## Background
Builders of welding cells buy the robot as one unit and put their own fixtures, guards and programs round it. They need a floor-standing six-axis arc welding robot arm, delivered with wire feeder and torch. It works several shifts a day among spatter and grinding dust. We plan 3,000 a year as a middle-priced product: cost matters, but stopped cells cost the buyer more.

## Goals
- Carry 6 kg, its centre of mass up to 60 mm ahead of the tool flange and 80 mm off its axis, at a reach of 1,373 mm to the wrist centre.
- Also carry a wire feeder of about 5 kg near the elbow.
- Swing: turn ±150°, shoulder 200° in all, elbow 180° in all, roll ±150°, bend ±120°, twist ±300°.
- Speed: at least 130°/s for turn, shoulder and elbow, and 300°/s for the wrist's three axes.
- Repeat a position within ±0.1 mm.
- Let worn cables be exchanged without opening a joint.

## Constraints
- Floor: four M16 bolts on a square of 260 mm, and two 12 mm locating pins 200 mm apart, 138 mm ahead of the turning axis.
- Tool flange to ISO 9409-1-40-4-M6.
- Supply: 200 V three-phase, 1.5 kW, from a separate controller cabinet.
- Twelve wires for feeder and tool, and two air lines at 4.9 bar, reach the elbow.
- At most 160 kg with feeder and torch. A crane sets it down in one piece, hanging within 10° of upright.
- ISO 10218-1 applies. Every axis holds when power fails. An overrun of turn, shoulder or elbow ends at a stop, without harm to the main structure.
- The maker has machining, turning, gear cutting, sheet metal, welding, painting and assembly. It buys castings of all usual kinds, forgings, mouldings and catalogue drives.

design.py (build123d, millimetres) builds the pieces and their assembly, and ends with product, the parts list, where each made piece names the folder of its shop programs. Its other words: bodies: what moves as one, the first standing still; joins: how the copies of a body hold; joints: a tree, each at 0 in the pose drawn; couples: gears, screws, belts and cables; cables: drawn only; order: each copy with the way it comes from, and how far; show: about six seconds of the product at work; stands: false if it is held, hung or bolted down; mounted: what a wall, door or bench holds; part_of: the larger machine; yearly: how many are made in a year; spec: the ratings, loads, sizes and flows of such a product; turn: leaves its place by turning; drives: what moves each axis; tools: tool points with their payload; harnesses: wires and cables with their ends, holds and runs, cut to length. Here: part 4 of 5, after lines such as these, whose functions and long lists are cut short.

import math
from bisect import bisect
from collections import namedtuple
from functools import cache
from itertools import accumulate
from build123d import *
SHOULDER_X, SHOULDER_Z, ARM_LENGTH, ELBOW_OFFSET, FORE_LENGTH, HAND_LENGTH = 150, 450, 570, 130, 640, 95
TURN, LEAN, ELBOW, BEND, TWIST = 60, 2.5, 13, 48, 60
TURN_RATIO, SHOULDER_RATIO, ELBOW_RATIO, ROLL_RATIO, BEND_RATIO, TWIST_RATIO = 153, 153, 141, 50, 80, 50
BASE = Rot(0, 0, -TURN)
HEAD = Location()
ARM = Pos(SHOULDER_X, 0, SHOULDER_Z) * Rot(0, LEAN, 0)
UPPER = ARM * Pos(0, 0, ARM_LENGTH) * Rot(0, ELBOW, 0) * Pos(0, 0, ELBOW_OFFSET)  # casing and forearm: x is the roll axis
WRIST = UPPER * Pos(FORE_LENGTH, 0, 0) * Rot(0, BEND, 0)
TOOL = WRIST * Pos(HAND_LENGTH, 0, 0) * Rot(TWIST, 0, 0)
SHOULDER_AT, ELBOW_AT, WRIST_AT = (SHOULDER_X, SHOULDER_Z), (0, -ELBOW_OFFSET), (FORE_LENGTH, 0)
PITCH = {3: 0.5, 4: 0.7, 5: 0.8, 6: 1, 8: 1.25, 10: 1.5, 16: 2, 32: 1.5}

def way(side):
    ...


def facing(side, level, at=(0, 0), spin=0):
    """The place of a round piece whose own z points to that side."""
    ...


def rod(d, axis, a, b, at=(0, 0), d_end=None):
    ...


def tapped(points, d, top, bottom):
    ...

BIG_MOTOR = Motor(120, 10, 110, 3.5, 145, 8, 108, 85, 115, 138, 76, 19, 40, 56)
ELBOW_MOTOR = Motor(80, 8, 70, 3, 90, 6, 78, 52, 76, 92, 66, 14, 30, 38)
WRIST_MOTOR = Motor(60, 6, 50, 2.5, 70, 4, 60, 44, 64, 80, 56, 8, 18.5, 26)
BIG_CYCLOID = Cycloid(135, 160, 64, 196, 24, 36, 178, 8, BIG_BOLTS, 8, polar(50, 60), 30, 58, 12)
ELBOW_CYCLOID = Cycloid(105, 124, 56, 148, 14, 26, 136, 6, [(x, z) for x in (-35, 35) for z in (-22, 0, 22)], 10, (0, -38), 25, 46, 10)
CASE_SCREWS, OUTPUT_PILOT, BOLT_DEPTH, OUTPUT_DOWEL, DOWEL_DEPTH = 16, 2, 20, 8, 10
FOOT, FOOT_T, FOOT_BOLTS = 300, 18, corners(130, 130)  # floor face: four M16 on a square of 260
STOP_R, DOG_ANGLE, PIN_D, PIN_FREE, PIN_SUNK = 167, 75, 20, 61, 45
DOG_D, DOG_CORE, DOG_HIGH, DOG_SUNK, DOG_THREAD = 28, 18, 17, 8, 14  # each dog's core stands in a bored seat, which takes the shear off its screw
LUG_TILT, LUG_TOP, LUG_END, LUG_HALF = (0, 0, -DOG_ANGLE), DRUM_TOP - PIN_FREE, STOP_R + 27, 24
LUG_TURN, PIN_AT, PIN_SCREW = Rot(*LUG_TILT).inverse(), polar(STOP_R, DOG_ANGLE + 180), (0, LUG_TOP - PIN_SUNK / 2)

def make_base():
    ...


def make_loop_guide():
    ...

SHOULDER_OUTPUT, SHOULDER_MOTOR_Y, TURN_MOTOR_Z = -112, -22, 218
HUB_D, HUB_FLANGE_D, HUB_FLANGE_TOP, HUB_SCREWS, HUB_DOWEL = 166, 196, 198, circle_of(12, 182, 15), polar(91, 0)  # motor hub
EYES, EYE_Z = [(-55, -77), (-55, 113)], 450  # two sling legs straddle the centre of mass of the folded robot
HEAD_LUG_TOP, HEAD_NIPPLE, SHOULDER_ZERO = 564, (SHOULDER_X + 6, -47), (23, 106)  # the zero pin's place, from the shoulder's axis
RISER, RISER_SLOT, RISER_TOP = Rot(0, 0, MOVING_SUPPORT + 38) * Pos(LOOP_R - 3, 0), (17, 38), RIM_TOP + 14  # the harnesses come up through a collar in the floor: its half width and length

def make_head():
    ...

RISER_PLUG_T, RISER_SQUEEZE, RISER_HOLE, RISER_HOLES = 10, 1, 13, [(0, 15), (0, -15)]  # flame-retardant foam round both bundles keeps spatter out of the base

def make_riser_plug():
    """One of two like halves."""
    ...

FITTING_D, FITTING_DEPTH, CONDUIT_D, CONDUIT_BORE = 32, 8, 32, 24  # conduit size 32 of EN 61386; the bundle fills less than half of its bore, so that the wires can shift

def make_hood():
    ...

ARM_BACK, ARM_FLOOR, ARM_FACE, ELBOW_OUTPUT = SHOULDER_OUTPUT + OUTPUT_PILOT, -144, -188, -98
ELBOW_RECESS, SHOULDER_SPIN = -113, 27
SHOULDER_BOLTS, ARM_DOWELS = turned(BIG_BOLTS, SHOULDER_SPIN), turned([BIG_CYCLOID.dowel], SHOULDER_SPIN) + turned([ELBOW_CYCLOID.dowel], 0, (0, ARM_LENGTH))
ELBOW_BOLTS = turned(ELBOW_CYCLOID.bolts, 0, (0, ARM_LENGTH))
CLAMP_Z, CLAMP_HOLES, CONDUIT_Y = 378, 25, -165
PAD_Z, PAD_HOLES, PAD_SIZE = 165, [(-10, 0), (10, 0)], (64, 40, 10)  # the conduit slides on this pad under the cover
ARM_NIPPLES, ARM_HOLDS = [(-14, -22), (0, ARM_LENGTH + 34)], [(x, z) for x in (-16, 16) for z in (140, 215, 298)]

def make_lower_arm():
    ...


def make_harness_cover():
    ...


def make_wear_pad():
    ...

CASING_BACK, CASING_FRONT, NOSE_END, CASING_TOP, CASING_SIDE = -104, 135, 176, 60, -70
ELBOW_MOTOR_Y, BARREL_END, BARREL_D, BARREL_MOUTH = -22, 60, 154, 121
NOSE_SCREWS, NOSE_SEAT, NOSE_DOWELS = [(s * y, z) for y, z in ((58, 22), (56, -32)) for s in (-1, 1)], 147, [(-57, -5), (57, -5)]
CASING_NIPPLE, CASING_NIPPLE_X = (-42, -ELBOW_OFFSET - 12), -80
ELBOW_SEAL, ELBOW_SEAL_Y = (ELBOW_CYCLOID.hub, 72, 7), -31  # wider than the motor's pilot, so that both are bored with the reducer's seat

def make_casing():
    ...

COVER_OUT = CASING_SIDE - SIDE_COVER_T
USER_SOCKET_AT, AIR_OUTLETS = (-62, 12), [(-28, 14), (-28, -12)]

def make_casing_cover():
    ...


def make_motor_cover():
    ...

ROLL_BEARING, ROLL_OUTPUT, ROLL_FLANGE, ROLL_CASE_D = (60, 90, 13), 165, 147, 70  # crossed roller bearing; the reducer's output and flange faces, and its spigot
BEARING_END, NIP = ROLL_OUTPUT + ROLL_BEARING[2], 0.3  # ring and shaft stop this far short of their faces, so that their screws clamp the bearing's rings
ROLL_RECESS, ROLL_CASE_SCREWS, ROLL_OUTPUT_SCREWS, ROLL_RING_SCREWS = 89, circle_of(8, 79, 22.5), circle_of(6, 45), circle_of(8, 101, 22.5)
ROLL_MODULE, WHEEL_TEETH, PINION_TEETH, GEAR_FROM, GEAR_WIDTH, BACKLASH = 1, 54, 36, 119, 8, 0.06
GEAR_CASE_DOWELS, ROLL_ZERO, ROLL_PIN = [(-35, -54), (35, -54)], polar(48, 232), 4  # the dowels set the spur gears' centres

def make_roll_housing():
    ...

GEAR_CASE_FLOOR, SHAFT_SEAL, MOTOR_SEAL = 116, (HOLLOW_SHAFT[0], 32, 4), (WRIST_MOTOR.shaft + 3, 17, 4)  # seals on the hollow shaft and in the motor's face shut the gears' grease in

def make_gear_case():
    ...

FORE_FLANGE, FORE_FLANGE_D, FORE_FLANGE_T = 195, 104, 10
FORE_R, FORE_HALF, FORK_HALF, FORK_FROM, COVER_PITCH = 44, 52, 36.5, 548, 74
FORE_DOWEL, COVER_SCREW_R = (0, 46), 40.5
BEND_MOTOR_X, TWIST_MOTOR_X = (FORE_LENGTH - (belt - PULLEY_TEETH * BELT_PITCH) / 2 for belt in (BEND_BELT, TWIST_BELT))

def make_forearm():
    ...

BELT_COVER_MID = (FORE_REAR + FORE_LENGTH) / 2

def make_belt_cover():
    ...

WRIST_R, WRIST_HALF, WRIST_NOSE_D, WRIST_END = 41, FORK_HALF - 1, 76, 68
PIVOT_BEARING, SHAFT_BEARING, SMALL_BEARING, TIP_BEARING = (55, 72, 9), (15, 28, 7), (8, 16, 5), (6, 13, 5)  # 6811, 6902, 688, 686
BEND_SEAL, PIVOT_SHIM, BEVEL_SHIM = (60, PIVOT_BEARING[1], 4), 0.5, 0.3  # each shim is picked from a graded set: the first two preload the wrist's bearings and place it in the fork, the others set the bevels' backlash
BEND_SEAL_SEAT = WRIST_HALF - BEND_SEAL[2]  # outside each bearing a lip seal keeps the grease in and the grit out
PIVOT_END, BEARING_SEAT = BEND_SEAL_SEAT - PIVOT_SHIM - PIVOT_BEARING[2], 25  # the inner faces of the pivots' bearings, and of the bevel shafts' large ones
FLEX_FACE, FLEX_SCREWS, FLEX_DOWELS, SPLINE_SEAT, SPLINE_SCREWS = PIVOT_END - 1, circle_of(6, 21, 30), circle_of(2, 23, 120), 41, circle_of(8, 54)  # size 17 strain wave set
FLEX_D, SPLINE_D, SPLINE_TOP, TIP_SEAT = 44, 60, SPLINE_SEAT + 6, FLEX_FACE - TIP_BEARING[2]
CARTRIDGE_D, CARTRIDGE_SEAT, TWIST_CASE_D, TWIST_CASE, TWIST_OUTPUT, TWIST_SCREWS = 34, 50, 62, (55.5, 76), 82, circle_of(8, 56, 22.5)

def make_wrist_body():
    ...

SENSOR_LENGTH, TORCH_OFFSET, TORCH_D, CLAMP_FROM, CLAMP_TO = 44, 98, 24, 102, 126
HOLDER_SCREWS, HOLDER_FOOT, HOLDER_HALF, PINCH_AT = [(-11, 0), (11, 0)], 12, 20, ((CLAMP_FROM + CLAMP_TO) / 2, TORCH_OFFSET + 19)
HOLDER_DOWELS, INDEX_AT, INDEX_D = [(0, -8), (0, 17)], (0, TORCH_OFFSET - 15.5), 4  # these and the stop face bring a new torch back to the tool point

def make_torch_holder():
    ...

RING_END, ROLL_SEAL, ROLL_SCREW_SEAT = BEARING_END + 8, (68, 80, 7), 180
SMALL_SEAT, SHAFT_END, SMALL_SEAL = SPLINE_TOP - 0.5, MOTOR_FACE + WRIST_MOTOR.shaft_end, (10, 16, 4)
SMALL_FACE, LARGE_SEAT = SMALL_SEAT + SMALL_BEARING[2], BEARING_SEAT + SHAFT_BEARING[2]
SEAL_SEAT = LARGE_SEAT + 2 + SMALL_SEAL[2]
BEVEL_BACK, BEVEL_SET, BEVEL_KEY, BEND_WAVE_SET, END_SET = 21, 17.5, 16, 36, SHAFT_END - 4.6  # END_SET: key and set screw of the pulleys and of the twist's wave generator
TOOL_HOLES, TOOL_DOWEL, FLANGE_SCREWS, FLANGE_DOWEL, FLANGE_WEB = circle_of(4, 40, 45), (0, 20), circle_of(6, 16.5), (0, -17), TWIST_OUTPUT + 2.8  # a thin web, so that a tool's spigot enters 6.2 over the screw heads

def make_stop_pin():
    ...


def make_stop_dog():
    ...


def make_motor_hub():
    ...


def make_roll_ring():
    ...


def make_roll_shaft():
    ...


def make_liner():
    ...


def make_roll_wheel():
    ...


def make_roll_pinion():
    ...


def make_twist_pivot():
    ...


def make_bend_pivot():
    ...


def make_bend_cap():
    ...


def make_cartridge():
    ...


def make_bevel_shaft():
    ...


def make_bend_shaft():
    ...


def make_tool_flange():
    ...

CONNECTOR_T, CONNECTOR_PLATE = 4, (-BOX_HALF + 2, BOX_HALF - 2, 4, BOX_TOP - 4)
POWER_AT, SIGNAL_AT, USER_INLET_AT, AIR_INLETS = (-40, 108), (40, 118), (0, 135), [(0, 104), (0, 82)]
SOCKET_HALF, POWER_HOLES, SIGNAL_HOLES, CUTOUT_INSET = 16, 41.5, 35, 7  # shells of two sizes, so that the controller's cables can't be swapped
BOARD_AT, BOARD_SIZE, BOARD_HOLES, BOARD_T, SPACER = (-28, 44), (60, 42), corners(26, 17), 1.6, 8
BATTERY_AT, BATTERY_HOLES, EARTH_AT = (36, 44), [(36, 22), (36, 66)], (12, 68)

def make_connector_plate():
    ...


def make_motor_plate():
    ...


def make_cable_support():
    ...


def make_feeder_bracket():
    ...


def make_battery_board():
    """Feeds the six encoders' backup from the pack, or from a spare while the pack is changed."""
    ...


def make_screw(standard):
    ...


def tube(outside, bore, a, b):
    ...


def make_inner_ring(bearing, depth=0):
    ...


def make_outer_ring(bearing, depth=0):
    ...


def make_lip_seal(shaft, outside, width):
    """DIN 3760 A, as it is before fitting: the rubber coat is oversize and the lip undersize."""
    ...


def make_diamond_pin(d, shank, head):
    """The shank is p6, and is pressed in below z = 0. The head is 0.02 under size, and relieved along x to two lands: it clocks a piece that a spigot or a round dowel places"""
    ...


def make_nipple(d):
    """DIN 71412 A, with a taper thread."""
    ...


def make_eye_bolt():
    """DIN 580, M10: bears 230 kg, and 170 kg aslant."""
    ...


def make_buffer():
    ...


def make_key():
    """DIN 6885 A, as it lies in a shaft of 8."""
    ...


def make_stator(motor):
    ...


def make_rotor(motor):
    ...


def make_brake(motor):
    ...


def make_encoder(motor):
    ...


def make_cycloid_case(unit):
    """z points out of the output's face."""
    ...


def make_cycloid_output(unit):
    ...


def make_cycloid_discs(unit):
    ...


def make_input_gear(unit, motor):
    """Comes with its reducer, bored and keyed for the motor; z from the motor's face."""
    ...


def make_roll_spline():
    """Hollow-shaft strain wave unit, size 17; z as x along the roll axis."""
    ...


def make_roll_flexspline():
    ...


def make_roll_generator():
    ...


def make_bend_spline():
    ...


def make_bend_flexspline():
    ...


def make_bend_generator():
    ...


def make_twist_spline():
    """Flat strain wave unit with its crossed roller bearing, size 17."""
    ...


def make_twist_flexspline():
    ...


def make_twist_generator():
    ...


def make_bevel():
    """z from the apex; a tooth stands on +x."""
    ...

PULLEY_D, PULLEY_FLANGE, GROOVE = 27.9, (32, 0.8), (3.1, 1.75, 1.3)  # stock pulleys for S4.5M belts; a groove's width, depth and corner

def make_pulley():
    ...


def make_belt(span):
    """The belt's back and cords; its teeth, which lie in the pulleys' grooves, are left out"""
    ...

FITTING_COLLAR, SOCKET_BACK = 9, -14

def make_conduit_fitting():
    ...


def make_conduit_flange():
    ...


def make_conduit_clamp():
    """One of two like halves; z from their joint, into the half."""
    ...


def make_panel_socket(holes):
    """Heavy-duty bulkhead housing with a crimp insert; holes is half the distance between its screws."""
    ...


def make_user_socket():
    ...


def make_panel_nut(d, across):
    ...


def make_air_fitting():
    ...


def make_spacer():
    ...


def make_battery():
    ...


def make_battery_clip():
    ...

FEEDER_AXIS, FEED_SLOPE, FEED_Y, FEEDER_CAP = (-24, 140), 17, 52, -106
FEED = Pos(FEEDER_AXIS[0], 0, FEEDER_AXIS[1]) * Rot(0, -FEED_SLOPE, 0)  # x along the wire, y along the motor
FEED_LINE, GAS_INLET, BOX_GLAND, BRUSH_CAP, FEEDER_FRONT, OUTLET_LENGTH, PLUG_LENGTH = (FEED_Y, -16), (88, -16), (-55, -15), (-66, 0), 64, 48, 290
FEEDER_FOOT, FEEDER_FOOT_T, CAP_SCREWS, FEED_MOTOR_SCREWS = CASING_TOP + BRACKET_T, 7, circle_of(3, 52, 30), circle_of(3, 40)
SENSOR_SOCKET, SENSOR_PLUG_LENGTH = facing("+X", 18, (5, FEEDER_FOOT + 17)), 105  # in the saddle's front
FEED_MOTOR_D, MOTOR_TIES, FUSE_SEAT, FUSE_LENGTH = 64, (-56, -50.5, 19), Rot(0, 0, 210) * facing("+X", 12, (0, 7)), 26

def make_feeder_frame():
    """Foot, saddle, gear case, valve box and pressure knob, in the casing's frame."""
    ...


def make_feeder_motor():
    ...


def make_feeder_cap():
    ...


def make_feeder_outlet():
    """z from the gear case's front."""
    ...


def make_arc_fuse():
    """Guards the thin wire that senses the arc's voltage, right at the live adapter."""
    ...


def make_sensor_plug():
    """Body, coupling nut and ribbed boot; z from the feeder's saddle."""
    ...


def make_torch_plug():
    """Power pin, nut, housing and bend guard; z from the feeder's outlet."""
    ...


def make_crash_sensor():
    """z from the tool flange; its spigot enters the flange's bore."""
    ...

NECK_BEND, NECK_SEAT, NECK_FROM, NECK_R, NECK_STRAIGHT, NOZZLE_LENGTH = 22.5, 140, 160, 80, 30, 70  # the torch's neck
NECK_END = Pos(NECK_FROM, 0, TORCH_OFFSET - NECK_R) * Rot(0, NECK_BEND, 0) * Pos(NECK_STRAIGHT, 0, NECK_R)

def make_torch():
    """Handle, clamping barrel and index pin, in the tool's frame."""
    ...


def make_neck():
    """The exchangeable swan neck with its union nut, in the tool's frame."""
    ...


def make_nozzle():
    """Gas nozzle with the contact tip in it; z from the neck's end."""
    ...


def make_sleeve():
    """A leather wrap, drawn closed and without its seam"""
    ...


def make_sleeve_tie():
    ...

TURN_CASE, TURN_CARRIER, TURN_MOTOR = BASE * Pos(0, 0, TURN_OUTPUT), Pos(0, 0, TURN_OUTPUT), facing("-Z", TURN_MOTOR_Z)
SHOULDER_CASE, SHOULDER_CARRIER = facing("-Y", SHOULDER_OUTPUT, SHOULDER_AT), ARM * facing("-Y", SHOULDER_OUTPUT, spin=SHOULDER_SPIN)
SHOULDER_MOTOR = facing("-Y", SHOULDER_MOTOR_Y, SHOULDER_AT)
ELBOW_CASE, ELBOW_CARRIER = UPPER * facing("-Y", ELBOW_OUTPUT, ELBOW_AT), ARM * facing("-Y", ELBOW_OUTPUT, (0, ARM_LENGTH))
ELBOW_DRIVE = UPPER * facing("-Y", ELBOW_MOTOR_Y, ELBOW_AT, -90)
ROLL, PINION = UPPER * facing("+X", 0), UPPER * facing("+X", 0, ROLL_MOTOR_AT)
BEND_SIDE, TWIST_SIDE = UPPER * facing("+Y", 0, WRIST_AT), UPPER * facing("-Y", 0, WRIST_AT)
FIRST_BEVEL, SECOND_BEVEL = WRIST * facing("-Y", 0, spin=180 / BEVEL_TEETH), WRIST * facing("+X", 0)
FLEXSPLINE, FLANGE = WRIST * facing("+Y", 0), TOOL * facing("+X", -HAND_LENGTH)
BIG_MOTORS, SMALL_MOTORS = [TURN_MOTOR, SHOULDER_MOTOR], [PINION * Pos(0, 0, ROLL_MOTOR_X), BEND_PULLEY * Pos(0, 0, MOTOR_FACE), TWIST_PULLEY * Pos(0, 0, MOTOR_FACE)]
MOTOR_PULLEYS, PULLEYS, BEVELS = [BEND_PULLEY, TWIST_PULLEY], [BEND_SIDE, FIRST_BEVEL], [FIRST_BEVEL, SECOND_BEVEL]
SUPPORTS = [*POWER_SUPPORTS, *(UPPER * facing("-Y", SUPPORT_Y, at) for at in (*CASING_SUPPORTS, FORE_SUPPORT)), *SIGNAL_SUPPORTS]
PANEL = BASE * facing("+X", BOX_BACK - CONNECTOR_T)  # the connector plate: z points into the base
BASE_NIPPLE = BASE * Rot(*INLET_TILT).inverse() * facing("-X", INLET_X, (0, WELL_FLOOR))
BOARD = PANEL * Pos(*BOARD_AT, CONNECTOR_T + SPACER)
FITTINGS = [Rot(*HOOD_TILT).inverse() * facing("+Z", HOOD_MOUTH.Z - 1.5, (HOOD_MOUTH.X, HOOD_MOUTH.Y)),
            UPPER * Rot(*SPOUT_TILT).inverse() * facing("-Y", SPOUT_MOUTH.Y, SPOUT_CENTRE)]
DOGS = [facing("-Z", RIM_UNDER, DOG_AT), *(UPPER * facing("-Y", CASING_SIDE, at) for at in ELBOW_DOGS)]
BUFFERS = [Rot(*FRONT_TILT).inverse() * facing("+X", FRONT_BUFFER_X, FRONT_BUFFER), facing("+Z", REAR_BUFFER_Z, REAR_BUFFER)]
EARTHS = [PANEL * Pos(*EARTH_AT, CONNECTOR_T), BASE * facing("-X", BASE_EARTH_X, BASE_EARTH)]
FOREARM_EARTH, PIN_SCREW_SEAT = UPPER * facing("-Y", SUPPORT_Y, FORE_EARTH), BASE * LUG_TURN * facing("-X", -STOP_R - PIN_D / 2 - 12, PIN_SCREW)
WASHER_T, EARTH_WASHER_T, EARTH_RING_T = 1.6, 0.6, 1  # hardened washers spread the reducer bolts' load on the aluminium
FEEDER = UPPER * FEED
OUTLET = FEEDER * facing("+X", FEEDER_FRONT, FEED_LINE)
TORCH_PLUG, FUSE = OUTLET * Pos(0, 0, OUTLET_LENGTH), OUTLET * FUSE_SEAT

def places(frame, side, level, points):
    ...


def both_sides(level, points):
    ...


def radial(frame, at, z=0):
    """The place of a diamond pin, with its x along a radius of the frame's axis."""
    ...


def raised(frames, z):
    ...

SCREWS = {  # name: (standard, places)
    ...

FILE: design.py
    "Feed motor screw": ("ISO4762 M5x20", places(FEEDER, "+Y", 48, FEED_MOTOR_SCREWS)),
    "Sensor screw": ("ISO4762 M6x16", places(TOOL, "+X", 8, TOOL_HOLES)),
    "Holder screw": ("ISO4762 M6x20", places(TOOL, "+X", SENSOR_LENGTH + HOLDER_FOOT, HOLDER_SCREWS)),
    "Pinch screw": ("ISO4762 M5x25", places(TOOL, "+Y", 12, [PINCH_AT])),
}


def screws(name):
    standard, where = SCREWS[name]
    return copies(make_screw(standard), where)


def copies(piece, where):
    return [piece.moved(place) for place in where]


if __name__ == "__main__":
    assembly = Compound(children=[
        BASE * make_base(),  # Base-1
        *copies(make_screw(f"ISO4762 M16x{FOOT_T}"), places(BASE, "+Z", FOOT_T, FOOT_BOLTS)),  # Anchor bolt
        BASE * Pos(*PIN_AT, LUG_TOP - PIN_SUNK) * make_stop_pin(),  # Stop pin-1
        BASE * make_loop_guide(),  # Loop guide-1
        PANEL * make_connector_plate(),  # Connector plate-1
        *copies(tube(10, 5.3, 0, EARTH_WASHER_T), EARTHS),  # Earth washer
        BASE_NIPPLE * make_nipple(8),  # Base nipple-1
        PANEL * facing("-Z", 0, POWER_AT) * make_panel_socket(POWER_HOLES),  # Panel socket-1
        PANEL * facing("-Z", 0, SIGNAL_AT) * make_panel_socket(SIGNAL_HOLES),  # Signal socket-1
        *copies(make_user_socket(), [PANEL * facing("-Z", 0, USER_INLET_AT), UPPER * facing("-Y", COVER_OUT, USER_SOCKET_AT)]),  # User socket
        *copies(make_panel_nut(20, 24), [PANEL * Pos(*USER_INLET_AT, CONNECTOR_T), UPPER * facing("+Y", CASING_SIDE, USER_SOCKET_AT)]),  # Socket nut
        *copies(make_air_fitting(), places(PANEL, "-Z", 0, AIR_INLETS) + places(UPPER, "-Y", COVER_OUT, AIR_OUTLETS)),  # Air fitting
        *copies(make_panel_nut(10, 14), places(PANEL, "+Z", CONNECTOR_T, AIR_INLETS) + places(UPPER, "+Y", CASING_SIDE, AIR_OUTLETS)),  # Fitting nut
        *copies(make_spacer(), places(BOARD, "+Z", -SPACER, BOARD_HOLES)),  # Spacer
        BOARD * make_battery_board(),  # Battery board-1
        PANEL * Pos(*BATTERY_AT, CONNECTOR_T) * make_battery_clip(),  # Battery clip-1
        PANEL * Pos(*BATTERY_AT, CONNECTOR_T) * make_battery(),  # Battery-1
        *copies(make_cable_support(), SUPPORTS),  # Cable support
        *copies(make_cycloid_case(BIG_CYCLOID), [TURN_CASE, SHOULDER_CASE]),  # Big reducer case
        *copies(make_cycloid_output(BIG_CYCLOID), [TURN_CARRIER, SHOULDER_CARRIER]),  # Big reducer output
        *copies(make_cycloid_discs(BIG_CYCLOID), [TURN_CARRIER, SHOULDER_CARRIER]),  # Big cycloid discs
        *copies(make_input_gear(BIG_CYCLOID, BIG_MOTOR), BIG_MOTORS),  # Big input gear
        *copies(make_stator(BIG_MOTOR), BIG_MOTORS),  # Big stator
        *copies(make_rotor(BIG_MOTOR), BIG_MOTORS),  # Big rotor
        *copies(make_brake(BIG_MOTOR), BIG_MOTORS),  # Big brake
        *copies(make_encoder(BIG_MOTOR), BIG_MOTORS),  # Big encoder
        *copies(make_lip_seal(30, 45, 7), raised(BIG_MOTORS, 6)),  # Big input seal
        HEAD * make_head(),  # Turning head-1
        HEAD * make_motor_hub(),  # Motor hub-1
        HEAD * make_hood(),  # Hood-1
        *copies(make_riser_plug(), [RISER * Pos(0, 0, RISER_TOP - RISER_PLUG_T) * Rot(0, 0, turn) for turn in (0, 180)]),  # Riser plug
        radial(facing("-Z", HUB_FLANGE_TOP), HUB_DOWEL) * make_diamond_pin(6, 8, 8),  # Hub dowel-1
        *copies(make_diamond_pin(OUTPUT_DOWEL, 8, 8), [radial(frame, unit.dowel) for frame, unit in ((TURN_CARRIER, BIG_CYCLOID), (SHOULDER_CARRIER, BIG_CYCLOID), (ELBOW_CARRIER, ELBOW_CYCLOID))]),  # Output dowel
        *copies(make_eye_bolt(), places(HEAD, "+Z", EYE_Z, EYES)),  # Eye bolt
        *copies(make_buffer(), BUFFERS),  # Buffer
        *copies(make_stop_dog(), DOGS),  # Stop dog
        *copies(tube(DOG_D, DOG_CORE, 0, DOG_HIGH - 2), DOGS),  # Dog ring
        *copies(make_nipple(6), [facing("+Z", HEAD_LUG_TOP, HEAD_NIPPLE), ARM * facing("-Y", ARM_FLOOR, ARM_NIPPLES[0]), ARM * facing("-Y", ELBOW_RECESS + 1, ARM_NIPPLES[1]),
                                UPPER * facing("-X", CASING_NIPPLE_X, CASING_NIPPLE)]),  # Grease nipple
        FITTINGS[0] * make_conduit_fitting(),  # Conduit fitting-1
        FITTINGS[1] * make_conduit_flange(),  # Conduit flange-1
        ARM * make_lower_arm(),  # Lower arm-1
        ARM * facing("-Y", ARM_FACE) * make_harness_cover(),  # Harness cover-1
        ARM * facing("-Y", ARM_FACE + PAD_SIZE[2], (0, PAD_Z)) * make_wear_pad(),  # Wear pad-1
        *copies(make_conduit_clamp(), [ARM * facing(side, CONDUIT_Y, (0, CLAMP_Z)) for side in ("+Y", "-Y")]),  # Conduit clamp
        *copies(tube(14, 8.4, 0, WASHER_T), places(ARM, "-Y", ARM_FLOOR, SHOULDER_BOLTS)),  # Shoulder washer
        *copies(tube(18, 10.5, 0, WASHER_T), places(ARM, "-Y", ELBOW_RECESS + 1, ELBOW_BOLTS)),  # Elbow washer
        ELBOW_CASE * make_cycloid_case(ELBOW_CYCLOID),  # Elbow reducer case-1
        ELBOW_CARRIER * make_cycloid_output(ELBOW_CYCLOID),  # Elbow reducer output-1
        ELBOW_CARRIER * make_cycloid_discs(ELBOW_CYCLOID),  # Elbow cycloid discs-1
        ELBOW_DRIVE * make_input_gear(ELBOW_CYCLOID, ELBOW_MOTOR),  # Elbow input gear-1
        ELBOW_DRIVE * make_stator(ELBOW_MOTOR),  # Elbow stator-1
        ELBOW_DRIVE * make_rotor(ELBOW_MOTOR),  # Elbow rotor-1
        ELBOW_DRIVE * make_brake(ELBOW_MOTOR),  # Elbow brake-1
        ELBOW_DRIVE * make_encoder(ELBOW_MOTOR),  # Elbow encoder-1
        UPPER * facing("-Y", ELBOW_SEAL_Y, ELBOW_AT) * make_lip_seal(*ELBOW_SEAL),  # Elbow input seal-1
        UPPER * make_casing(),  # Elbow casing-1
        UPPER * make_casing_cover(),  # Casing cover-1
        UPPER * facing("+Y", BARREL_END, ELBOW_AT) * make_motor_cover(),  # Motor cover-1
        UPPER * make_roll_housing(),  # Roll housing-1
        *copies(rod(5, "Z", 0, 14), places(UPPER, "+X", CASING_FRONT - 7, [NOSE_DOWELS[0], GEAR_CASE_DOWELS[0]])),  # Housing dowel
        *copies(make_diamond_pin(5, 7, 7), [UPPER * facing("+X", CASING_FRONT, NOSE_DOWELS[1]), UPPER * facing("-X", CASING_FRONT, GEAR_CASE_DOWELS[1]), radial(ROLL, FORE_DOWEL, FORE_FLANGE)]),  # Housing diamond pin
        UPPER * make_gear_case(),  # Gear case-1
        ROLL * Pos(0, 0, GEAR_CASE_FLOOR - SHAFT_SEAL[2]) * make_lip_seal(*SHAFT_SEAL),  # Gear case seal-1
        ROLL * make_liner(),  # Cable liner-1
        ROLL * make_roll_wheel(),  # Roll wheel-1
        PINION * make_roll_pinion(),  # Roll pinion-1
        ROLL * make_roll_spline(),  # Roll circular spline-1
        ROLL * make_roll_flexspline(),  # Roll flexspline-1
        ROLL * make_roll_generator(),  # Roll wave generator-1
        ROLL * Pos(0, 0, ROLL_OUTPUT) * make_outer_ring(ROLL_BEARING),  # Roll bearing outer-1
        ROLL * Pos(0, 0, ROLL_OUTPUT) * make_inner_ring(ROLL_BEARING),  # Roll bearing inner-1
        ROLL * make_roll_ring(),  # Roll ring-1
        ROLL * Pos(0, 0, BEARING_END + 1) * make_lip_seal(*ROLL_SEAL),  # Roll seal-1
        ROLL * make_roll_shaft(),  # Roll shaft-1
        *copies(make_stator(WRIST_MOTOR), SMALL_MOTORS),  # Small stator
        *copies(make_rotor(WRIST_MOTOR), SMALL_MOTORS),  # Small rotor
        *copies(make_brake(WRIST_MOTOR), SMALL_MOTORS),  # Small brake
        *copies(make_encoder(WRIST_MOTOR), SMALL_MOTORS),  # Small encoder
        SMALL_MOTORS[0] * Pos(0, 0, WRIST_MOTOR.pilot_h - MOTOR_SEAL[2]) * make_lip_seal(*MOTOR_SEAL),  # Roll input seal-1
        UPPER * make_forearm(),  # Forearm-1
        FOREARM_EARTH * tube(8, 4.3, 0, EARTH_WASHER_T),  # Forearm earth washer-1
        *copies(make_belt_cover(), both_sides(FORE_HALF, [(BELT_COVER_MID, 0)])),  # Belt cover
        *copies(make_motor_plate(), SMALL_MOTORS[1:]),  # Motor plate
        *copies(make_pulley(), PULLEYS),  # Pulley
        *copies(make_pulley(), MOTOR_PULLEYS),  # Motor pulley
        *copies(make_key(), [*raised(BEVELS, BEVEL_KEY), *raised(BEVELS, END_SET), *raised([BEND_SIDE], BEND_WAVE_SET), *raised([BEND_SIDE], END_SET)]),  # Key
        BEND_SIDE * make_belt(FORE_LENGTH - BEND_MOTOR_X),  # Bend belt-1
        TWIST_SIDE * make_belt(FORE_LENGTH - TWIST_MOTOR_X),  # Twist belt-1
        BEND_SIDE * make_bend_pivot(),  # Bend pivot-1
        BEND_SIDE * make_bend_cap(),  # Bend cap-1
        BEND_SIDE * make_bend_shaft(),  # Bend shaft-1
        BEND_SIDE * make_bend_spline(),  # Bend circular spline-1
        FLEXSPLINE * make_bend_flexspline(),  # Bend flexspline-1
        WRIST * facing("+Y", FLEX_FACE - 5.5, FLEX_DOWELS[0]) * rod(3, "Z", 0, 8),  # Flexspline dowel-1
        radial(FLEXSPLINE, (FLEX_DOWELS[1][0], -FLEX_DOWELS[1][1]), FLEX_FACE) * make_diamond_pin(3, 5.5, 2.5),  # Flexspline diamond pin-1
        BEND_SIDE * make_bend_generator(),  # Bend wave generator-1
        TWIST_SIDE * make_twist_pivot(),  # Twist pivot-1
        *copies(make_outer_ring(PIVOT_BEARING, 1), raised([BEND_SIDE, TWIST_SIDE], PIVOT_END)),  # Pivot bearing outer
        *copies(make_inner_ring(PIVOT_BEARING, 1), raised([BEND_SIDE, TWIST_SIDE], PIVOT_END)),  # Pivot bearing inner
        *copies(make_outer_ring(SHAFT_BEARING), raised(BEVELS, BEARING_SEAT)),  # Shaft bearing outer
        *copies(make_inner_ring(SHAFT_BEARING), raised(BEVELS, BEARING_SEAT)),  # Shaft bearing inner
        *copies(make_outer_ring(SMALL_BEARING), raised([*BEVELS, BEND_SIDE], SMALL_SEAT)),  # Small bearing outer
        *copies(make_inner_ring(SMALL_BEARING), raised([*BEVELS, BEND_SIDE], SMALL_SEAT)),  # Small bearing inner
        *copies(make_bevel_shaft(), BEVELS),  # Bevel shaft
        BEND_SIDE * Pos(0, 0, TIP_SEAT) * make_outer_ring(TIP_BEARING),  # Tip bearing outer-1
        BEND_SIDE * Pos(0, 0, TIP_SEAT) * make_inner_ring(TIP_BEARING),  # Tip bearing inner-1
        *copies(make_lip_seal(*SMALL_SEAL), [frame * facing("-Z", z) for frame, z in ((FIRST_BEVEL, SEAL_SEAT), (SECOND_BEVEL, SEAL_SEAT), (BEND_SIDE, SMALL_SEAT))]),  # Wrist seal
        *copies(tube(59, PIVOT_BEARING[0], -PIVOT_SHIM, 0), raised([BEND_SIDE, TWIST_SIDE], BEND_SEAL_SEAT)),  # Pivot shim
        *copies(make_lip_seal(*BEND_SEAL), [frame * facing("-Z", WRIST_HALF) for frame in (BEND_SIDE, TWIST_SIDE)]),  # Bend seal
        *copies(tube(14, 8, 0, BEVEL_SHIM), raised(BEVELS, BEVEL_BACK)),  # Bevel shim
        *copies(make_bevel(), BEVELS),  # Bevel gear
        WRIST * make_wrist_body(),  # Wrist body-1
        SECOND_BEVEL * make_cartridge(),  # Bevel cartridge-1

        SECOND_BEVEL * make_twist_spline(),  # Twist circular spline-1
        FLANGE * make_twist_flexspline(),  # Twist flexspline-1
        SECOND_BEVEL * make_twist_generator(),  # Twist wave generator-1
        FLANGE * make_tool_flange(),  # Tool flange-1
        radial(FLANGE, FLANGE_DOWEL, TWIST_OUTPUT) * make_diamond_pin(4, 4, 4),  # Flange dowel-1
        *copies(rod(5, "Z", 0, 14), places(TOOL, "+X", SENSOR_LENGTH - 7, HOLDER_DOWELS)),  # Holder dowel
        TOOL * facing("+X", -6, TOOL_DOWEL) * rod(6, "Z", 0, 12),  # Tool dowel-1
        TOOL * facing("+X", 0) * make_crash_sensor(),  # Crash sensor-1
        TOOL * make_torch_holder(),  # Torch holder-1
        TOOL * make_torch(),  # Torch-1
        TOOL * make_neck(),  # Torch neck-1
        TOOL * NECK_END * facing("+X", 0) * make_nozzle(),  # Nozzle-1
        TOOL * make_sleeve(),  # Spatter sleeve-1
        TOOL * facing("+X", 0, (0, TORCH_OFFSET)) * make_sleeve_tie(),  # Sleeve tie-1
        UPPER * make_feeder_bracket(),  # Feeder bracket-1
        UPPER * make_feeder_frame(),  # Feeder frame-1
        UPPER * make_feeder_motor(),  # Feeder motor-1
        UPPER * make_feeder_cap(),  # Feeder cap-1
        OUTLET * make_feeder_outlet(),  # Feeder outlet-1
        FUSE * make_arc_fuse(),  # Arc fuse-1
        *copies(tube(FEED_MOTOR_D + 2.4, FEED_MOTOR_D, 0, 4.8), [FEEDER * facing("+Y", y) for y in MOTOR_TIES]),  # Motor tie
        TORCH_PLUG * make_torch_plug(),  # Torch plug-1
        UPPER * SENSOR_SOCKET * make_sensor_plug(),  # Sensor plug-1
        *screws("Support screw"),  # Support screw
        *screws("Case screw"),  # Case screw
        *screws("Hub screw"),  # Hub screw
        *screws("Turn bolt"),  # Turn bolt
        *screws("Grease plug"),  # Grease plug
        *screws("Casing plug"),  # Casing plug
        *screws("Cap plug"),  # Cap plug
        *screws("Dog screw"),  # Dog screw
        *screws("Stop pin screw"),  # Stop pin screw
        *screws("Guide screw"),  # Guide screw
        *screws("Liner screw"),  # Liner screw
        *screws("Big motor screw"),  # Big motor screw
        *screws("Gear screw"),  # Gear screw
        *screws("Shoulder bolt"),  # Shoulder bolt
        *screws("Elbow case screw"),  # Elbow case screw
        *screws("Elbow bolt"),  # Elbow bolt
        *screws("Elbow motor screw"),  # Elbow motor screw
        *screws("Roll housing screw"),  # Roll housing screw
        *screws("Roll case screw"),  # Roll case screw
        *screws("Ring screw"),  # Ring screw
        *screws("Roll shaft screw"),  # Roll shaft screw
        *screws("Gear case screw"),  # Gear case screw
        *screws("Roll motor screw"),  # Roll motor screw
        *screws("Grease screw"),  # Grease screw
        *screws("Wheel set screw"),  # Wheel set screw
        *screws("Pinion set screw"),  # Pinion set screw
        *screws("Forearm screw"),  # Forearm screw
        *screws("Wrist motor screw"),  # Wrist motor screw
        *screws("Plate screw"),  # Plate screw
        *screws("Pulley set screw"),  # Pulley set screw
        *screws("Hub set screw"),  # Hub set screw
        *screws("Pivot screw"),  # Pivot screw
        *screws("Flexspline screw"),  # Flexspline screw
        *screws("Spline screw"),  # Spline screw
        *screws("Twist case screw"),  # Twist case screw
        *screws("Flange screw"),  # Flange screw
        *screws("Belt cover screw"),  # Belt cover screw
        *screws("Casing cover screw"),  # Casing cover screw
        *screws("Spout screw"),  # Spout screw
        *screws("Motor cover screw"),  # Motor cover screw
        *screws("Hood screw"),  # Hood screw
        *screws("Harness cover screw"),  # Harness cover screw
        *screws("Pad screw"),  # Pad screw
        *screws("Clamp screw"),  # Clamp screw
        *screws("Panel screw"),  # Panel screw
        *screws("Socket screw"),  # Socket screw
        *screws("Earth screw"),  # Earth screw
        *screws("Forearm earth screw"),  # Forearm earth screw
        *screws("Board screw"),  # Board screw
        *screws("Bracket screw"),  # Bracket screw
        *screws("Feeder screw"),  # Feeder screw
        *screws("Cap screw"),  # Cap screw
        *screws("Feed motor screw"),  # Feed motor screw
        *screws("Sensor screw"),  # Sensor screw
        *screws("Holder screw"),  # Holder screw
        *screws("Pinch screw"),  # Pinch screw
    ])


# ---------------------------------------------------------------- the product
def where(frame, *point):
    return [round(v, 3) for v in (frame * Pos(*point)).position]


def toward(frame, *direction):
    return [round(v, 6) for v in (frame * Pos(*direction)).position - frame.position]


def each(name, first=1, last=None):
    """The names of a screw's copies; all of them unless told."""
    return [f"{name}-{k}" for k in range(first, (last or len(SCREWS[name][1])) + 1)]


def numbered(number, *names):
    return [f"{name}-{number}" for name in names]


def made(folder, material, finish):
    return {"folder": folder, "material": material, "finish": finish}


def bought(name, finish, grams, threads=None, **more):
    return {"bought": name, "finish": finish, "grams": grams, **({"threads": threads} if threads else {}), **more}


def diamond_pin(d, length, grams):
    return bought(f"diamond locating pin {d} x {length}, hardened, shank p6, head g6", "steel", grams)


def stud(d, length, pitch=None):
    return [{"male": True, "d": d, "pitch": pitch or PITCH[d], "from": [0, 0, 0], "to": [0, 0, -length]}]


def socket_thread(d, mouth, depth, pitch=1):
    return {"male": False, "d": d, "pitch": pitch, "from": where(mouth, 0, 0, 0), "to": where(mouth, 0, 0, -depth)}


def set_thread(z, r=9):
    return [{"male": False, "d": 3, "pitch": 0.5, "from": [0, r, z], "to": [0, 4, z]}]


def motor_pieces(prefix, name, motor, grams):
    end = tapped([(0, 0)], 5, motor.shaft_end, motor.shaft_end - 12) if motor is not WRIST_MOTOR else None
    return {f"{prefix} {part}": bought(name, finish, g, end if part == "rotor" else None)
            for part, finish, g in zip(("stator", "rotor", "brake", "encoder"), (BLACK, "steel", BLACK, "black plastic"), grams)}


def cycloid_pieces(prefix, name, unit, grams):
    return {f"{prefix} {part}": bought(name, finish, g, tapped(unit.bolts, unit.bolt, 0, -BOLT_DEPTH) if part == "reducer output" else None)
            for part, finish, g in zip(("reducer case", "reducer output", "cycloid discs", "input gear"), (BLUE, "steel", "steel", "blackened steel"), grams)}


BLUE, BLACK, IRON, CAST_ALLOY, BAR_ALLOY = "#1f64ad paint", "#1c1c1e paint", "cast iron", "aluminium A356", "aluminium 6061-T6"  # the links of A356 are heat treated to T6 before they are machined
ROLL_REDUCER, BEND_REDUCER = "strain wave reducer size 17, 50:1, sealed unit with keyed hollow shaft", "strain wave reducer size 17, 80:1, short component set"
TWIST_REDUCER = "strain wave reducer size 17, 50:1, flat unit with crossed roller bearing"
TORCH_SET = "MIG torch neck 350 A, 22.5 degrees, with tip and nozzle"
PIECES = {
    "Base": made("base", IRON, BLUE), "Turning head": made("turning_head", IRON, BLUE), "Hood": made("hood", CAST_ALLOY, BLUE),
    "Lower arm": made("lower_arm", CAST_ALLOY, BLUE), "Elbow casing": made("elbow_casing", CAST_ALLOY, BLUE), "Casing cover": made("casing_cover", CAST_ALLOY, BLUE),
    "Motor cover": made("motor_cover", CAST_ALLOY, BLUE), "Roll housing": made("roll_housing", CAST_ALLOY, BLUE), "Gear case": made("gear_case", CAST_ALLOY, "aluminium"),
    "Forearm": made("forearm", CAST_ALLOY, BLUE), "Belt cover": made("belt_cover", "aluminium A380", BLUE), "Wrist body": made("wrist_body", CAST_ALLOY, BLUE),
    "Torch holder": made("torch_holder", CAST_ALLOY, "aluminium"), "Motor hub": made("motor_hub", "steel C45", "blackened steel"),
    "Roll ring": made("roll_ring", BAR_ALLOY, BLUE), "Roll shaft": made("roll_shaft", "steel C45", BLUE), "Cable liner": made("cable_liner", "acetal (POM)", "white plastic"),
    "Roll wheel": made("roll_wheel", "alloy steel 42CrMo4", "steel"), "Roll pinion": made("roll_pinion", "alloy steel 42CrMo4", "steel"),
    "Twist pivot": made("twist_pivot", "steel C45", "steel"), "Bend pivot": made("bend_pivot", "steel C45", "steel"), "Bend cap": made("bend_cap", BAR_ALLOY, "aluminium"),
    "Bevel cartridge": made("bevel_cartridge", BAR_ALLOY, "aluminium"), "Bevel shaft": made("bevel_shaft", "alloy steel 42CrMo4", "steel"),
    "Bend shaft": made("bend_shaft", "alloy steel 42CrMo4", "steel"), "Tool flange": made("tool_flange", "steel C45", "blackened steel"),
    "Stop dog": made("stop_dog", "steel C45", "blackened steel"),
    "Connector plate": made("connector_plate", "mild steel S235", BLACK), "Harness cover": made("harness_cover", "steel DC01", BLUE),
    "Motor plate": made("motor_plate", "mild steel S235", "zinc steel"), "Cable support": made("cable_support", "steel DC01", "zinc steel"),
    "Feeder bracket": made("feeder_bracket", "aluminium 5754", BLACK), "Wear pad": made("wear_pad", "acetal (POM)", "black plastic"), "Battery board": made("battery_board", "FR4", "green"),
    "Stop pin": made("stop_pin", "structural steel S355", "blackened steel"), "Loop guide": made("loop_guide", "HDPE", "white plastic"), "Riser plug": made("riser_plug", "foam", "black rubber"),
    **motor_pieces("Big", "AC servo motor 200 V 1.3 kW 4.1 Nm, 24 V brake, absolute encoder", BIG_MOTOR, (3900, 1300, 1300, 300)),
    **motor_pieces("Elbow", "AC servo motor 200 V 450 W 1.43 Nm, 24 V brake, absolute encoder", ELBOW_MOTOR, (1400, 450, 600, 150)),
    **motor_pieces("Small", "AC servo motor 200 V 100 W 0.32 Nm, flat, seat for a shaft seal, 24 V brake, absolute encoder", WRIST_MOTOR, (500, 140, 200, 60)),
    **cycloid_pieces("Big", "cycloidal reducer size 40, 153:1, with main bearings, output seal and input gear", BIG_CYCLOID, (3600, 4400, 1300, 170)),
    **cycloid_pieces("Elbow", "cycloidal reducer size 20, 141:1, with main bearings, output seal and input gear", ELBOW_CYCLOID, (1700, 2250, 750, 90)),
    "Roll circular spline": bought(ROLL_REDUCER, "steel", 420), "Roll wave generator": bought(ROLL_REDUCER, "steel", 110),
    "Roll flexspline": bought(ROLL_REDUCER, "steel", 260, tapped(ROLL_OUTPUT_SCREWS, 5, ROLL_OUTPUT, ROLL_OUTPUT - 12)),
    "Bend circular spline": bought(BEND_REDUCER, "steel", 60), "Bend flexspline": bought(BEND_REDUCER, "steel", 35),
    "Bend wave generator": bought(BEND_REDUCER, "steel", 60, set_thread(BEND_WAVE_SET)), "Twist circular spline": bought(TWIST_REDUCER, "steel", 210),
    "Twist flexspline": bought(TWIST_REDUCER, "steel", 160, tapped(FLANGE_SCREWS, 4, TWIST_OUTPUT, TWIST_OUTPUT - 8)),
    "Twist wave generator": bought(TWIST_REDUCER, "steel", 85, set_thread(END_SET)),
    "Bevel gear": bought("mitre gear, module 1, 24 teeth, hardened, with keyway", "blackened steel", 22, set_thread(BEVEL_SET)),
    **{name: bought("toothed pulley S4.5M, 20 teeth, for belt 6, two flanges, bore 8 with keyway", "aluminium", 14, set_thread(END_SET, PULLEY_D / 2 - GROOVE[1])) for name in ("Pulley", "Motor pulley")},
    "Key": bought("parallel key DIN 6885 A 2 x 2 x 8", "steel", 0.25), "Pivot shim": bought("shim ring 55 x 59, graded 0.2 to 0.8", "steel", 2),
    "Bevel shim": bought("shim ring DIN 988 8 x 14, graded 0.1 to 0.5", "steel", 0.3),
    "Shoulder washer": bought("hardened washer 8.4 x 14 x 1.6", BLUE, 1.2), "Elbow washer": bought("hardened washer 10.5 x 18 x 1.6", BLUE, 2.1),
    "Bend belt": bought("toothed belt 60 S4.5M 558", "black rubber", 7, material="rubber"), "Twist belt": bought("toothed belt 60 S4.5M 387", "black rubber", 5, material="rubber"),
    **{f"Roll bearing {ring}": bought("crossed roller bearing 60 x 90 x 13", "steel", g) for ring, g in (("inner", 100), ("outer", 200))},
    **{f"Pivot bearing {ring}": bought("sealed ball bearing 6811 C3, 55 x 72 x 9", "steel", g) for ring, g in (("inner", 30), ("outer", 53))},
    **{f"Shaft bearing {ring}": bought("sealed ball bearing 6902 C3, 15 x 28 x 7", "steel", g) for ring, g in (("inner", 5), ("outer", 11))},  # of wide play, as both its rings are pressed
    **{f"{size} bearing {ring}": {"bought": f"BEARING {number}"} for size, number in (("Small", 688), ("Tip", 686)) for ring in ("inner", "outer")},
    **{name: bought(f"shaft lip seal {size} NBR", "black rubber", g, material="rubber NBR") for name, size, g in (
        ("Big input seal", "30 x 45 x 7", 9), ("Elbow input seal", "25 x 72 x 7", 30), ("Roll seal", "68 x 80 x 7", 16), ("Gear case seal", "25 x 32 x 4", 2), ("Wrist seal", "10 x 16 x 4", 1),
        ("Roll input seal", "11 x 17 x 4", 1), ("Bend seal", "60 x 72 x 4", 8))},
    "Anchor bolt": bought("floor anchor M16 with socket head", "blackened steel", 70, stud(16, FOOT_T), hosted=True),  # its shank goes on into the cell's floor; drawn down to the floor face
    "Grease nipple": bought("grease nipple DIN 71412 A M6", "zinc steel", 3, stud(6, 5.5)), "Eye bolt": bought("eye bolt DIN 580 M10", "zinc steel", 110, stud(10, 17)),
    "Base nipple": bought("grease nipple DIN 71412 A M8", "zinc steel", 4, stud(8, 5.5)), "Earth washer": bought("toothed washer DIN 6798 A 5.3", "zinc steel", 0.3),
    "Forearm earth washer": bought("toothed washer DIN 6798 A 4.3", "zinc steel", 0.2),
    "Output dowel": diamond_pin(OUTPUT_DOWEL, 16, 4.9), "Hub dowel": diamond_pin(6, 16, 2.8), "Flange dowel": diamond_pin(4, 8, 0.6),
    "Housing diamond pin": diamond_pin(5, 14, 1.7), "Flexspline diamond pin": diamond_pin(3, 8, 0.4),
    "Flexspline dowel": {"bought": "ISO2338 3x8"}, "Holder dowel": {"bought": "ISO2338 5x14"}, "Dog ring": bought("polyurethane spring 28 x 18 x 15, 90 Shore A", "#1f64ad rubber", 6, material="TPU"),
    "Buffer": bought("polyurethane buffer 30 x 15, 90 Shore A, with M8 stud", "#1f64ad rubber", 24, stud(8, 10)), "Housing dowel": {"bought": "ISO2338 5x14"}, "Tool dowel": {"bought": "ISO2338 6x12"},
    "Conduit fitting": bought(f"swivel conduit fitting, size {CONDUIT_D}, M32 x 1.5", BLUE, 16, stud(FITTING_D, FITTING_DEPTH), material="PA6"),
    "Conduit flange": bought(f"flanged swivel conduit fitting, size {CONDUIT_D}", BLUE, 10, material="PA6"),
    "Conduit clamp": bought(f"half of a split conduit clamp, size {CONDUIT_D}", "black plastic", 12, material="PA6"),
    "Panel socket": bought("heavy-duty bulkhead socket, large shell, 6 contacts 400 V 40 A, 24 contacts 250 V 10 A and a leading earth contact", "grey paint", 170),
    "Signal socket": bought("heavy-duty bulkhead socket, small shell, 32 contacts 50 V 5 A", "grey paint", 140),
    "User socket": bought("round panel socket, 16 contacts, 3 A", "grey paint", 25, stud(20, -SOCKET_BACK, 1)),
    "Socket nut": bought("panel nut M20 x 1", "zinc steel", 6, [socket_thread(20, Pos(0, 0, 4), 4)]), "Fitting nut": bought("panel nut M10 x 1", "brass", 3, [socket_thread(10, Pos(0, 0, 4), 4)]),
    "Air fitting": bought("push-in bulkhead fitting M10 x 1 for hose 6", "brass", 12, stud(10, -SOCKET_BACK, 1)),
    "Spacer": bought("hexagon spacer M3 x 8, male and female", "brass", 2, stud(3, 3) + tapped([(0, 0)], 3, SPACER, 2)),
    "Battery": bought("lithium battery pack 3.6 V 4 Ah, sleeved, with leads", "black plastic", 42), "Battery clip": bought("clip for two AA cells", "white plastic", 6, material="PA6"),
    "Feeder frame": bought("wire feeder with four rolls, gearing and 24 V gas valve, insulated from its foot", "#3b3a38 paint", 2600,
                           [socket_thread(16, FEED * facing("+X", FEEDER_FRONT, FEED_LINE), 14), socket_thread(8, SENSOR_SOCKET, 9)]),
    "Feeder cap": bought("end cap of the feed motor", "#dcdcd6 paint", 35), "Sensor plug": bought("round plug M8 x 1 with coupling nut and boot", "#9c2a20 plastic", 18, stud(8, 8, 1)),
    "Feeder motor": bought("DC feed motor 42 V 100 W with encoder", "#8b8674 paint", 1700, [socket_thread(3, FEED * facing("-Y", FEEDER_CAP + 4, at), 8, PITCH[3]) for at in CAP_SCREWS]
                           + [socket_thread(5, FEED * facing("+Y", 36, at), 10, PITCH[5]) for at in FEED_MOTOR_SCREWS]),
    "Feeder outlet": bought("torch adapter M16 x 1 for a power pin", "brass", 100, [*stud(16, 12, 1), socket_thread(14, Pos(0, 0, OUTLET_LENGTH), 32), socket_thread(4, FUSE_SEAT, 7, PITCH[4])]),
    "Arc fuse": bought("fuse holder with M4 stud, lead and ceramic fuse 1 A 250 V", "black plastic", 8, stud(4, 5)), "Motor tie": bought("cable tie 4.8 mm", "white plastic", 1, material="PA6", flexible=True),
    "Torch plug": bought("power pin and bend guard of the torch cable", "#3a3b3c plastic", 420, stud(14, 30, 1)),
    "Crash sensor": bought("torch crash sensor for flange 40, insulated", "#5d4a3c paint", 520, tapped(HOLDER_SCREWS, 6, SENSOR_LENGTH, SENSOR_LENGTH - 12)),
    "Torch": bought("MIG torch handle 350 A", "#b9a58a paint", 450, [socket_thread(16, facing("+X", NECK_SEAT, (0, TORCH_OFFSET)), 14)]),
    "Torch neck": bought(TORCH_SET, "#b9a58a paint", 150, [{"male": True, "d": 16, "pitch": 1, "from": [NECK_SEAT, 0, TORCH_OFFSET], "to": [NECK_SEAT - 12, 0, TORCH_OFFSET]}]),
    "Nozzle": bought(TORCH_SET, "copper", 90), "Sleeve tie": bought("stainless band tie 4.5 mm", "steel", 3, flexible=True),
    "Spatter sleeve": bought("leather spatter sleeve", "#4d4636 leather", 45, material="leather"),
    **{name: {"bought": standard, "finish": "zinc steel" if standard.startswith("ISO7380") else BLUE if name in (
        "Case screw", "Shoulder bolt", "Elbow case screw", "Elbow bolt", "Hood screw", "Spout screw", "Forearm screw", "Grease screw", "Dog screw") else "blackened steel"} for name, (standard, _) in SCREWS.items()},
}

BIG_FIXED, SMALL_FIXED = ("Big stator", "Big brake", "Big encoder"), ("Small stator", "Small brake", "Small encoder")
FEEDER_PARTS = numbered(1, "Feeder frame", "Feeder motor", "Feeder cap", "Feeder outlet")
BODIES = {
    "base": ["Base-1"],
    "head": [*numbered(1, "Turning head", "Motor hub", "Hood", "Eye bolt", "Buffer", "Grease nipple", "Conduit fitting", "Big reducer output", "Big cycloid discs", "Big input seal", *BIG_FIXED),
             *numbered(2, "Cable support", "Big reducer case", "Big input seal", *BIG_FIXED), *each("Support screw", 3, 4), *each("Case screw", CASE_SCREWS + 1),
             "Cable support-7", *each("Support screw", 13), *each("Riser plug", 1, 2),
             *numbered(1, "Hub dowel", "Output dowel", "Stop dog", "Dog ring", "Dog screw", "Grease plug"), *numbered(2, "Eye bolt", "Buffer"), *each("Hub screw"), *each("Turn bolt"), *each("Big motor screw"), *each("Hood screw")],
    "lower arm": [*numbered(1, "Lower arm", "Harness cover", "Wear pad", "Conduit clamp", "Elbow reducer output", "Elbow cycloid discs"), "Grease nipple-3",
                  *numbered(2, "Big reducer output", "Big cycloid discs", "Grease nipple"), *each("Shoulder bolt"), *each("Elbow bolt"),
                  "Conduit clamp-2", *each("Output dowel", 2, 3), *each("Shoulder washer", 1, len(SHOULDER_BOLTS)), *each("Elbow washer", 1, len(ELBOW_BOLTS)),
                  *each("Harness cover screw"), *each("Pad screw"), *each("Clamp screw")],
    "casing": [*numbered(1, "Elbow casing", "Casing cover", "Motor cover", "Roll housing", "Housing dowel", "Gear case", "Cable liner", "Roll circular spline", "Roll bearing outer",
                         "Roll ring", "Roll seal", "Elbow reducer case", "Elbow stator", "Elbow brake", "Elbow encoder", "Elbow input seal", "Feeder bracket", "Torch plug", *SMALL_FIXED),
               "Conduit flange-1", *numbered(2, "Housing dowel", "User socket", "Socket nut"), "Grease nipple-4", *each("Cable support", 3, 4), *each("Support screw", 5, 8), *each("Air fitting", 3, 4), *each("Fitting nut", 3, 4), *FEEDER_PARTS,
               "Gear case seal-1", "Roll input seal-1", "Sensor plug-1", "Grease plug-2", "Arc fuse-1", *each("Grease screw", 1, 2), *each("Housing diamond pin", 1, 2), *each("Motor tie", 1, len(MOTOR_TIES)),
               *[copy for name in ("Stop dog", "Dog ring", "Dog screw") for copy in each(name, 2, 3)],
               *[copy for name in ("Elbow case screw", "Casing plug", "Elbow motor screw", "Roll housing screw", "Roll case screw", "Ring screw", "Gear case screw", "Roll motor screw", "Liner screw",
                                   "Casing cover screw", "Spout screw", "Motor cover screw", "Bracket screw", "Feeder screw", "Cap screw", "Feed motor screw") for copy in each(name)]],
    "forearm": [*numbered(1, "Forearm", "Roll shaft", "Roll flexspline", "Roll bearing inner", "Belt cover", "Motor plate", "Bend belt", "Twist belt", "Bend pivot", "Bend cap",
                          "Bend circular spline", "Twist pivot", "Pivot bearing inner", "Shaft bearing outer", "Small bearing outer"),
                *numbered(2, "Belt cover", "Motor plate", "Pivot bearing inner", *SMALL_FIXED), *numbered(3, "Small bearing outer", *SMALL_FIXED), "Cable support-5", *each("Support screw", 9, 10),
                "Forearm earth screw-1", "Forearm earth washer-1", "Housing diamond pin-3", "Cap plug-1", "Wrist seal-1", "Wrist seal-3", *each("Pivot shim", 1, 2),
                *[copy for name in ("Roll shaft screw", "Forearm screw", "Wrist motor screw", "Plate screw", "Pivot screw", "Spline screw", "Belt cover screw") for copy in each(name)]],
    "wrist": [*numbered(1, "Wrist body", "Bend flexspline", "Bevel cartridge", "Twist circular spline", "Pivot bearing outer"),
              *numbered(2, "Pivot bearing outer", "Shaft bearing outer", "Small bearing outer", "Wrist seal"), "Tip bearing outer-1", "Grease screw-3", *each("Grease plug", 3),
              *each("Bend seal", 1, 2), *numbered(1, "Flexspline dowel", "Flexspline diamond pin"), *each("Flexspline screw"), *each("Twist case screw")],
    "tool": [*numbered(1, "Tool flange", "Twist flexspline", "Tool dowel", "Crash sensor", "Torch holder", "Torch", "Torch neck", "Nozzle", "Spatter sleeve", "Sleeve tie", "Pinch screw"),
             "Flange dowel-1", *each("Holder dowel", 1, 2), *each("Flange screw"), *each("Sensor screw"), *each("Holder screw")],
    "turn rotor": numbered(1, "Big rotor", "Big input gear", "Gear screw"),
    "shoulder rotor": numbered(2, "Big rotor", "Big input gear", "Gear screw"),
    "elbow rotor": ["Elbow rotor-1", "Elbow input gear-1", "Gear screw-3"],
    "roll rotor": numbered(1, "Small rotor", "Roll pinion", "Pinion set screw"),
    "roll input": numbered(1, "Roll wave generator", "Roll wheel", "Wheel set screw"),
    "bend rotor": ["Small rotor-2", *numbered(1, "Motor pulley", "Pulley set screw")],
    "bend input": ["Bend shaft-1", "Bend wave generator-1", "Small bearing inner-3", "Tip bearing inner-1", "Pulley-1", "Pulley set screw-3", "Hub set screw-4", "Key-5", "Key-6"],
    "twist rotor": ["Small rotor-3", *numbered(2, "Motor pulley", "Pulley set screw")],
    "first bevel": [*numbered(1, "Bevel shaft", "Bevel gear", "Shaft bearing inner", "Small bearing inner", "Hub set screw", "Key", "Bevel shim"), "Pulley-2", "Pulley set screw-4", "Key-3"],
    "second bevel": [*numbered(2, "Bevel shaft", "Bevel gear", "Shaft bearing inner", "Small bearing inner", "Hub set screw", "Key", "Bevel shim"), "Twist wave generator-1", "Hub set screw-3", "Key-4"],
}

JOINS = [[a, b, "press"] for a, b in (
    ("Big input seal-1", "Motor hub-1"), ("Big input seal-2", "Turning head-1"), ("Elbow input seal-1", "Elbow casing-1"), ("Roll seal-1", "Roll ring-1"),
    ("Housing dowel-1", "Elbow casing-1"), ("Housing diamond pin-1", "Elbow casing-1"), ("Tool dowel-1", "Tool flange-1"),
    ("Pivot bearing outer-1", "Wrist body-1"), ("Pivot bearing outer-2", "Wrist body-1"), ("Tip bearing outer-1", "Wrist body-1"),
    ("Gear case seal-1", "Gear case-1"), ("Wrist seal-1", "Twist pivot-1"), ("Wrist seal-2", "Bevel cartridge-1"), ("Wrist seal-3", "Bend cap-1"),
    ("Hub dowel-1", "Turning head-1"), ("Output dowel-1", "Big reducer output-1"), ("Output dowel-2", "Big reducer output-2"), ("Output dowel-3", "Elbow reducer output-1"),
    ("Housing dowel-2", "Roll housing-1"), ("Housing diamond pin-2", "Roll housing-1"), ("Housing diamond pin-3", "Roll shaft-1"), ("Flange dowel-1", "Twist flexspline-1"),
    ("Holder dowel-1", "Crash sensor-1"), ("Holder dowel-2", "Crash sensor-1"),
    ("Shaft bearing outer-1", "Twist pivot-1"), ("Small bearing outer-1", "Twist pivot-1"), ("Shaft bearing outer-2", "Bevel cartridge-1"),
    ("Small bearing outer-2", "Bevel cartridge-1"), ("Small bearing outer-3", "Bend cap-1"), ("Shaft bearing inner-1", "Bevel shaft-1"), ("Shaft bearing inner-2", "Bevel shaft-2"),
    ("Flexspline dowel-1", "Wrist body-1"), ("Flexspline diamond pin-1", "Wrist body-1"), ("Bend seal-1", "Wrist body-1"), ("Bend seal-2", "Wrist body-1"),
    ("Roll input seal-1", "Small stator-1"), ("Riser plug-1", "Turning head-1"), ("Riser plug-2", "Turning head-1"))] + [
    ["Pivot bearing inner-1", "Bend pivot-1", "glue"], ["Pivot bearing inner-2", "Twist pivot-1", "glue"],
    *[[tie, "Feeder motor-1", "tie"] for tie in each("Motor tie", 1, len(MOTOR_TIES))],
    ["Torch-1", "Torch holder-1", "clamp"], ["Battery-1", "Battery clip-1", "clamp"], ["Sleeve tie-1", "Spatter sleeve-1", "tie"]]


def hinge(name, on, moves, frame, axis=(0, 0, 1), travel=None, drawn=0):
    return {"name": name, "type": "hinge", "on": on, "moves": moves, "at": where(frame, 0, 0, 0), "axis": toward(frame, *axis),
            **({"range": [end - drawn for end in travel]} if travel else {})}


X, Y, Z = (1, 0, 0), (0, 1, 0), (0, 0, 1)
JOINTS = [
    hinge("turn", "base", "head", TURN_CARRIER, Z, (-170, 170), TURN),
    hinge("shoulder", "head", "lower arm", ARM * Pos(0, SHOULDER_OUTPUT, 0), Y, (-90, 155), LEAN),
    hinge("elbow", "lower arm", "casing", ARM * Pos(0, ELBOW_OUTPUT, ARM_LENGTH), Y, (-120, 82), ELBOW),
    hinge("roll", "casing", "forearm", UPPER * Pos(NOSE_END, 0, 0), X, (-180, 180)),
    hinge("bend", "forearm", "wrist", WRIST, Y, (-135, 135), BEND),
    hinge("twist", "wrist", "tool", TOOL, X, (-360, 360), TWIST),
    hinge("turn rotor", "head", "turn rotor", TURN_MOTOR), hinge("shoulder rotor", "head", "shoulder rotor", SHOULDER_MOTOR), hinge("elbow rotor", "casing", "elbow rotor", ELBOW_DRIVE),
    hinge("roll input", "casing", "roll input", ROLL * Pos(0, 0, CASING_FRONT)), hinge("roll rotor", "casing", "roll rotor", SMALL_MOTORS[0]),
    hinge("bend input", "forearm", "bend input", BEND_SIDE * Pos(0, 0, SMALL_SEAT)), hinge("bend rotor", "forearm", "bend rotor", SMALL_MOTORS[1]),
    hinge("second bevel", "wrist", "second bevel", SECOND_BEVEL * Pos(0, 0, LARGE_SEAT)),
    # The first bevel's bearings sit in the forearm, on the bend's own axis. Its angle is counted from the wrist, so the twist motor's share of a bend is left out
    hinge("first bevel", "wrist", "first bevel", FIRST_BEVEL * Pos(0, 0, LARGE_SEAT)),
    hinge("twist rotor", "forearm", "twist rotor", SMALL_MOTORS[2]),
]


def geared(follows, drive, ratio, follower, driver, **more):
    return {"follows": follows, "drive": drive, "ratio": ratio, "between": [follower, driver], **more}


COUPLES = [
    geared("turn rotor", "turn", 1 - TURN_RATIO, "Big input gear-1", "Big reducer output-1", unit=True),  # the motor points down, and rides on the output
    geared("shoulder rotor", "shoulder", -SHOULDER_RATIO, "Big input gear-2", "Big reducer output-2", unit=True),
    geared("elbow rotor", "elbow", ELBOW_RATIO, "Elbow input gear-1", "Elbow reducer output-1", unit=True),
    geared("roll input", "roll", -ROLL_RATIO, "Roll wave generator-1", "Roll flexspline-1", unit=True),
    geared("roll rotor", "roll input", -WHEEL_TEETH / PINION_TEETH, "Roll pinion-1", "Roll wheel-1"),
    geared("bend input", "bend", -BEND_RATIO, "Bend wave generator-1", "Bend flexspline-1", unit=True),
    {"follows": "bend rotor", "drive": "bend input", "between": ["Motor pulley-1", "Pulley-1"], "belt": "Bend belt-1"},
    geared("second bevel", "twist", -TWIST_RATIO, "Twist wave generator-1", "Twist flexspline-1", unit=True),
    geared("first bevel", "second bevel", -1, "Bevel gear-1", "Bevel gear-2"),
    {"follows": "twist rotor", "drive": "first bevel", "between": ["Motor pulley-2", "Pulley-2"], "belt": "Twist belt-1"},
]

# Each rating is the lower of the reducer's own and of motor torque x ratio x efficiency.
DRIVES = [{"joint": joint, "by": by, "rated": rated, "peak": peak, "speed": speed, "brake": True} for joint, by, rated, peak, speed in (
    ("turn", ["Big stator-1", "Big rotor-1"], 412, 1029, 150), ("shoulder", ["Big stator-2", "Big rotor-2"], 412, 1029, 160),
    ("elbow", ["Elbow stator-1", "Elbow rotor-1"], 161, 412, 170), ("roll", ["Small stator-1", "Small rotor-1"], 16, 34, 340),
    ("bend", ["Small stator-2", "Small rotor-2"], 16, 43, 340), ("twist", ["Small stator-3", "Small rotor-3"], 11, 23, 520))]
DRIVES[-1]["with"] = "bend"


def put(names, frame=HEAD, side="+Z", travel=60):
    return {"put": [names] if isinstance(names, str) else names, "from": toward(frame, *way(side)), "travel": travel}


def group(name, first, *later):
    return {"group": name, "steps": [{"put": [first] if isinstance(first, str) else first}, *later]}


def big_motor(name, number, frame):
    return group(name, numbered(number, "Big rotor", *BIG_FIXED), put(f"Big input gear-{number}", frame), put(f"Gear screw-{number}", frame))


def reducer(axis, kind, number, dowel, frame):
    """The output takes its pin on the bench, where the press's anvil reaches its back."""
    return group(f"{axis} reducer", numbered(number, f"{kind} reducer output", f"{kind} reducer case", f"{kind} cycloid discs"), put(f"Output dowel-{dowel}", frame))


def hub(name, key, set_screw, frame, side="+Z"):
    path = [[length * v for v in toward(frame, *direction)] for direction, length in ((X, 3), (way(side), 40))]
    return [{"put": [f"Key-{key}"], "path": path}, put(name, frame, side), put(set_screw, frame, "+Y")]


def bevel_shaft(number, frame):
    """A seal, two bearings, the shaft and its gear go into a pivot or cartridge. The large bearing is pressed onto the shaft first, and goes in by its outer ring."""
    return [put(f"Wrist seal-{number}", frame, "-Z"), put(numbered(number, "Small bearing outer", "Small bearing inner"), frame),
            group(f"bevel shaft {number}", f"Bevel shaft-{number}", put(numbered(number, "Shaft bearing outer", "Shaft bearing inner"), frame)),
            put(f"@bevel shaft {number}", frame, "-Z"), put(f"Bevel shim-{number}", frame, "-Z"),
            *hub(f"Bevel gear-{number}", number, f"Hub set screw-{number}", frame, "-Z")]


def wrist_motor(axis, number, frame):
    """The belt is worked over the pulleys' flanges while the motor is slid toward the wrist."""
    four = 4 * number - 3, 4 * number
    return [group(f"{axis} motor", numbered(number + 1, "Small rotor", *SMALL_FIXED), put(f"Motor plate-{number}", frame), put(each("Wrist motor screw", *four), frame, "-Z", 100),
                  put(f"Motor pulley-{number}", frame), put(f"Pulley set screw-{number}", frame, "+Y")),
            put(f"@{axis} motor", frame, travel=130), put(each("Plate screw", *four), frame), {"put": [f"{axis} belt-1"], "in_place": "wound"}]


def stop_dog(number):
    frame = DOGS[number - 1]
    return [group(f"dog {number}", f"Stop dog-{number}", put(f"Dog ring-{number}", frame, "-Z")), put(f"@dog {number}", frame), put(f"Dog screw-{number}", frame)]
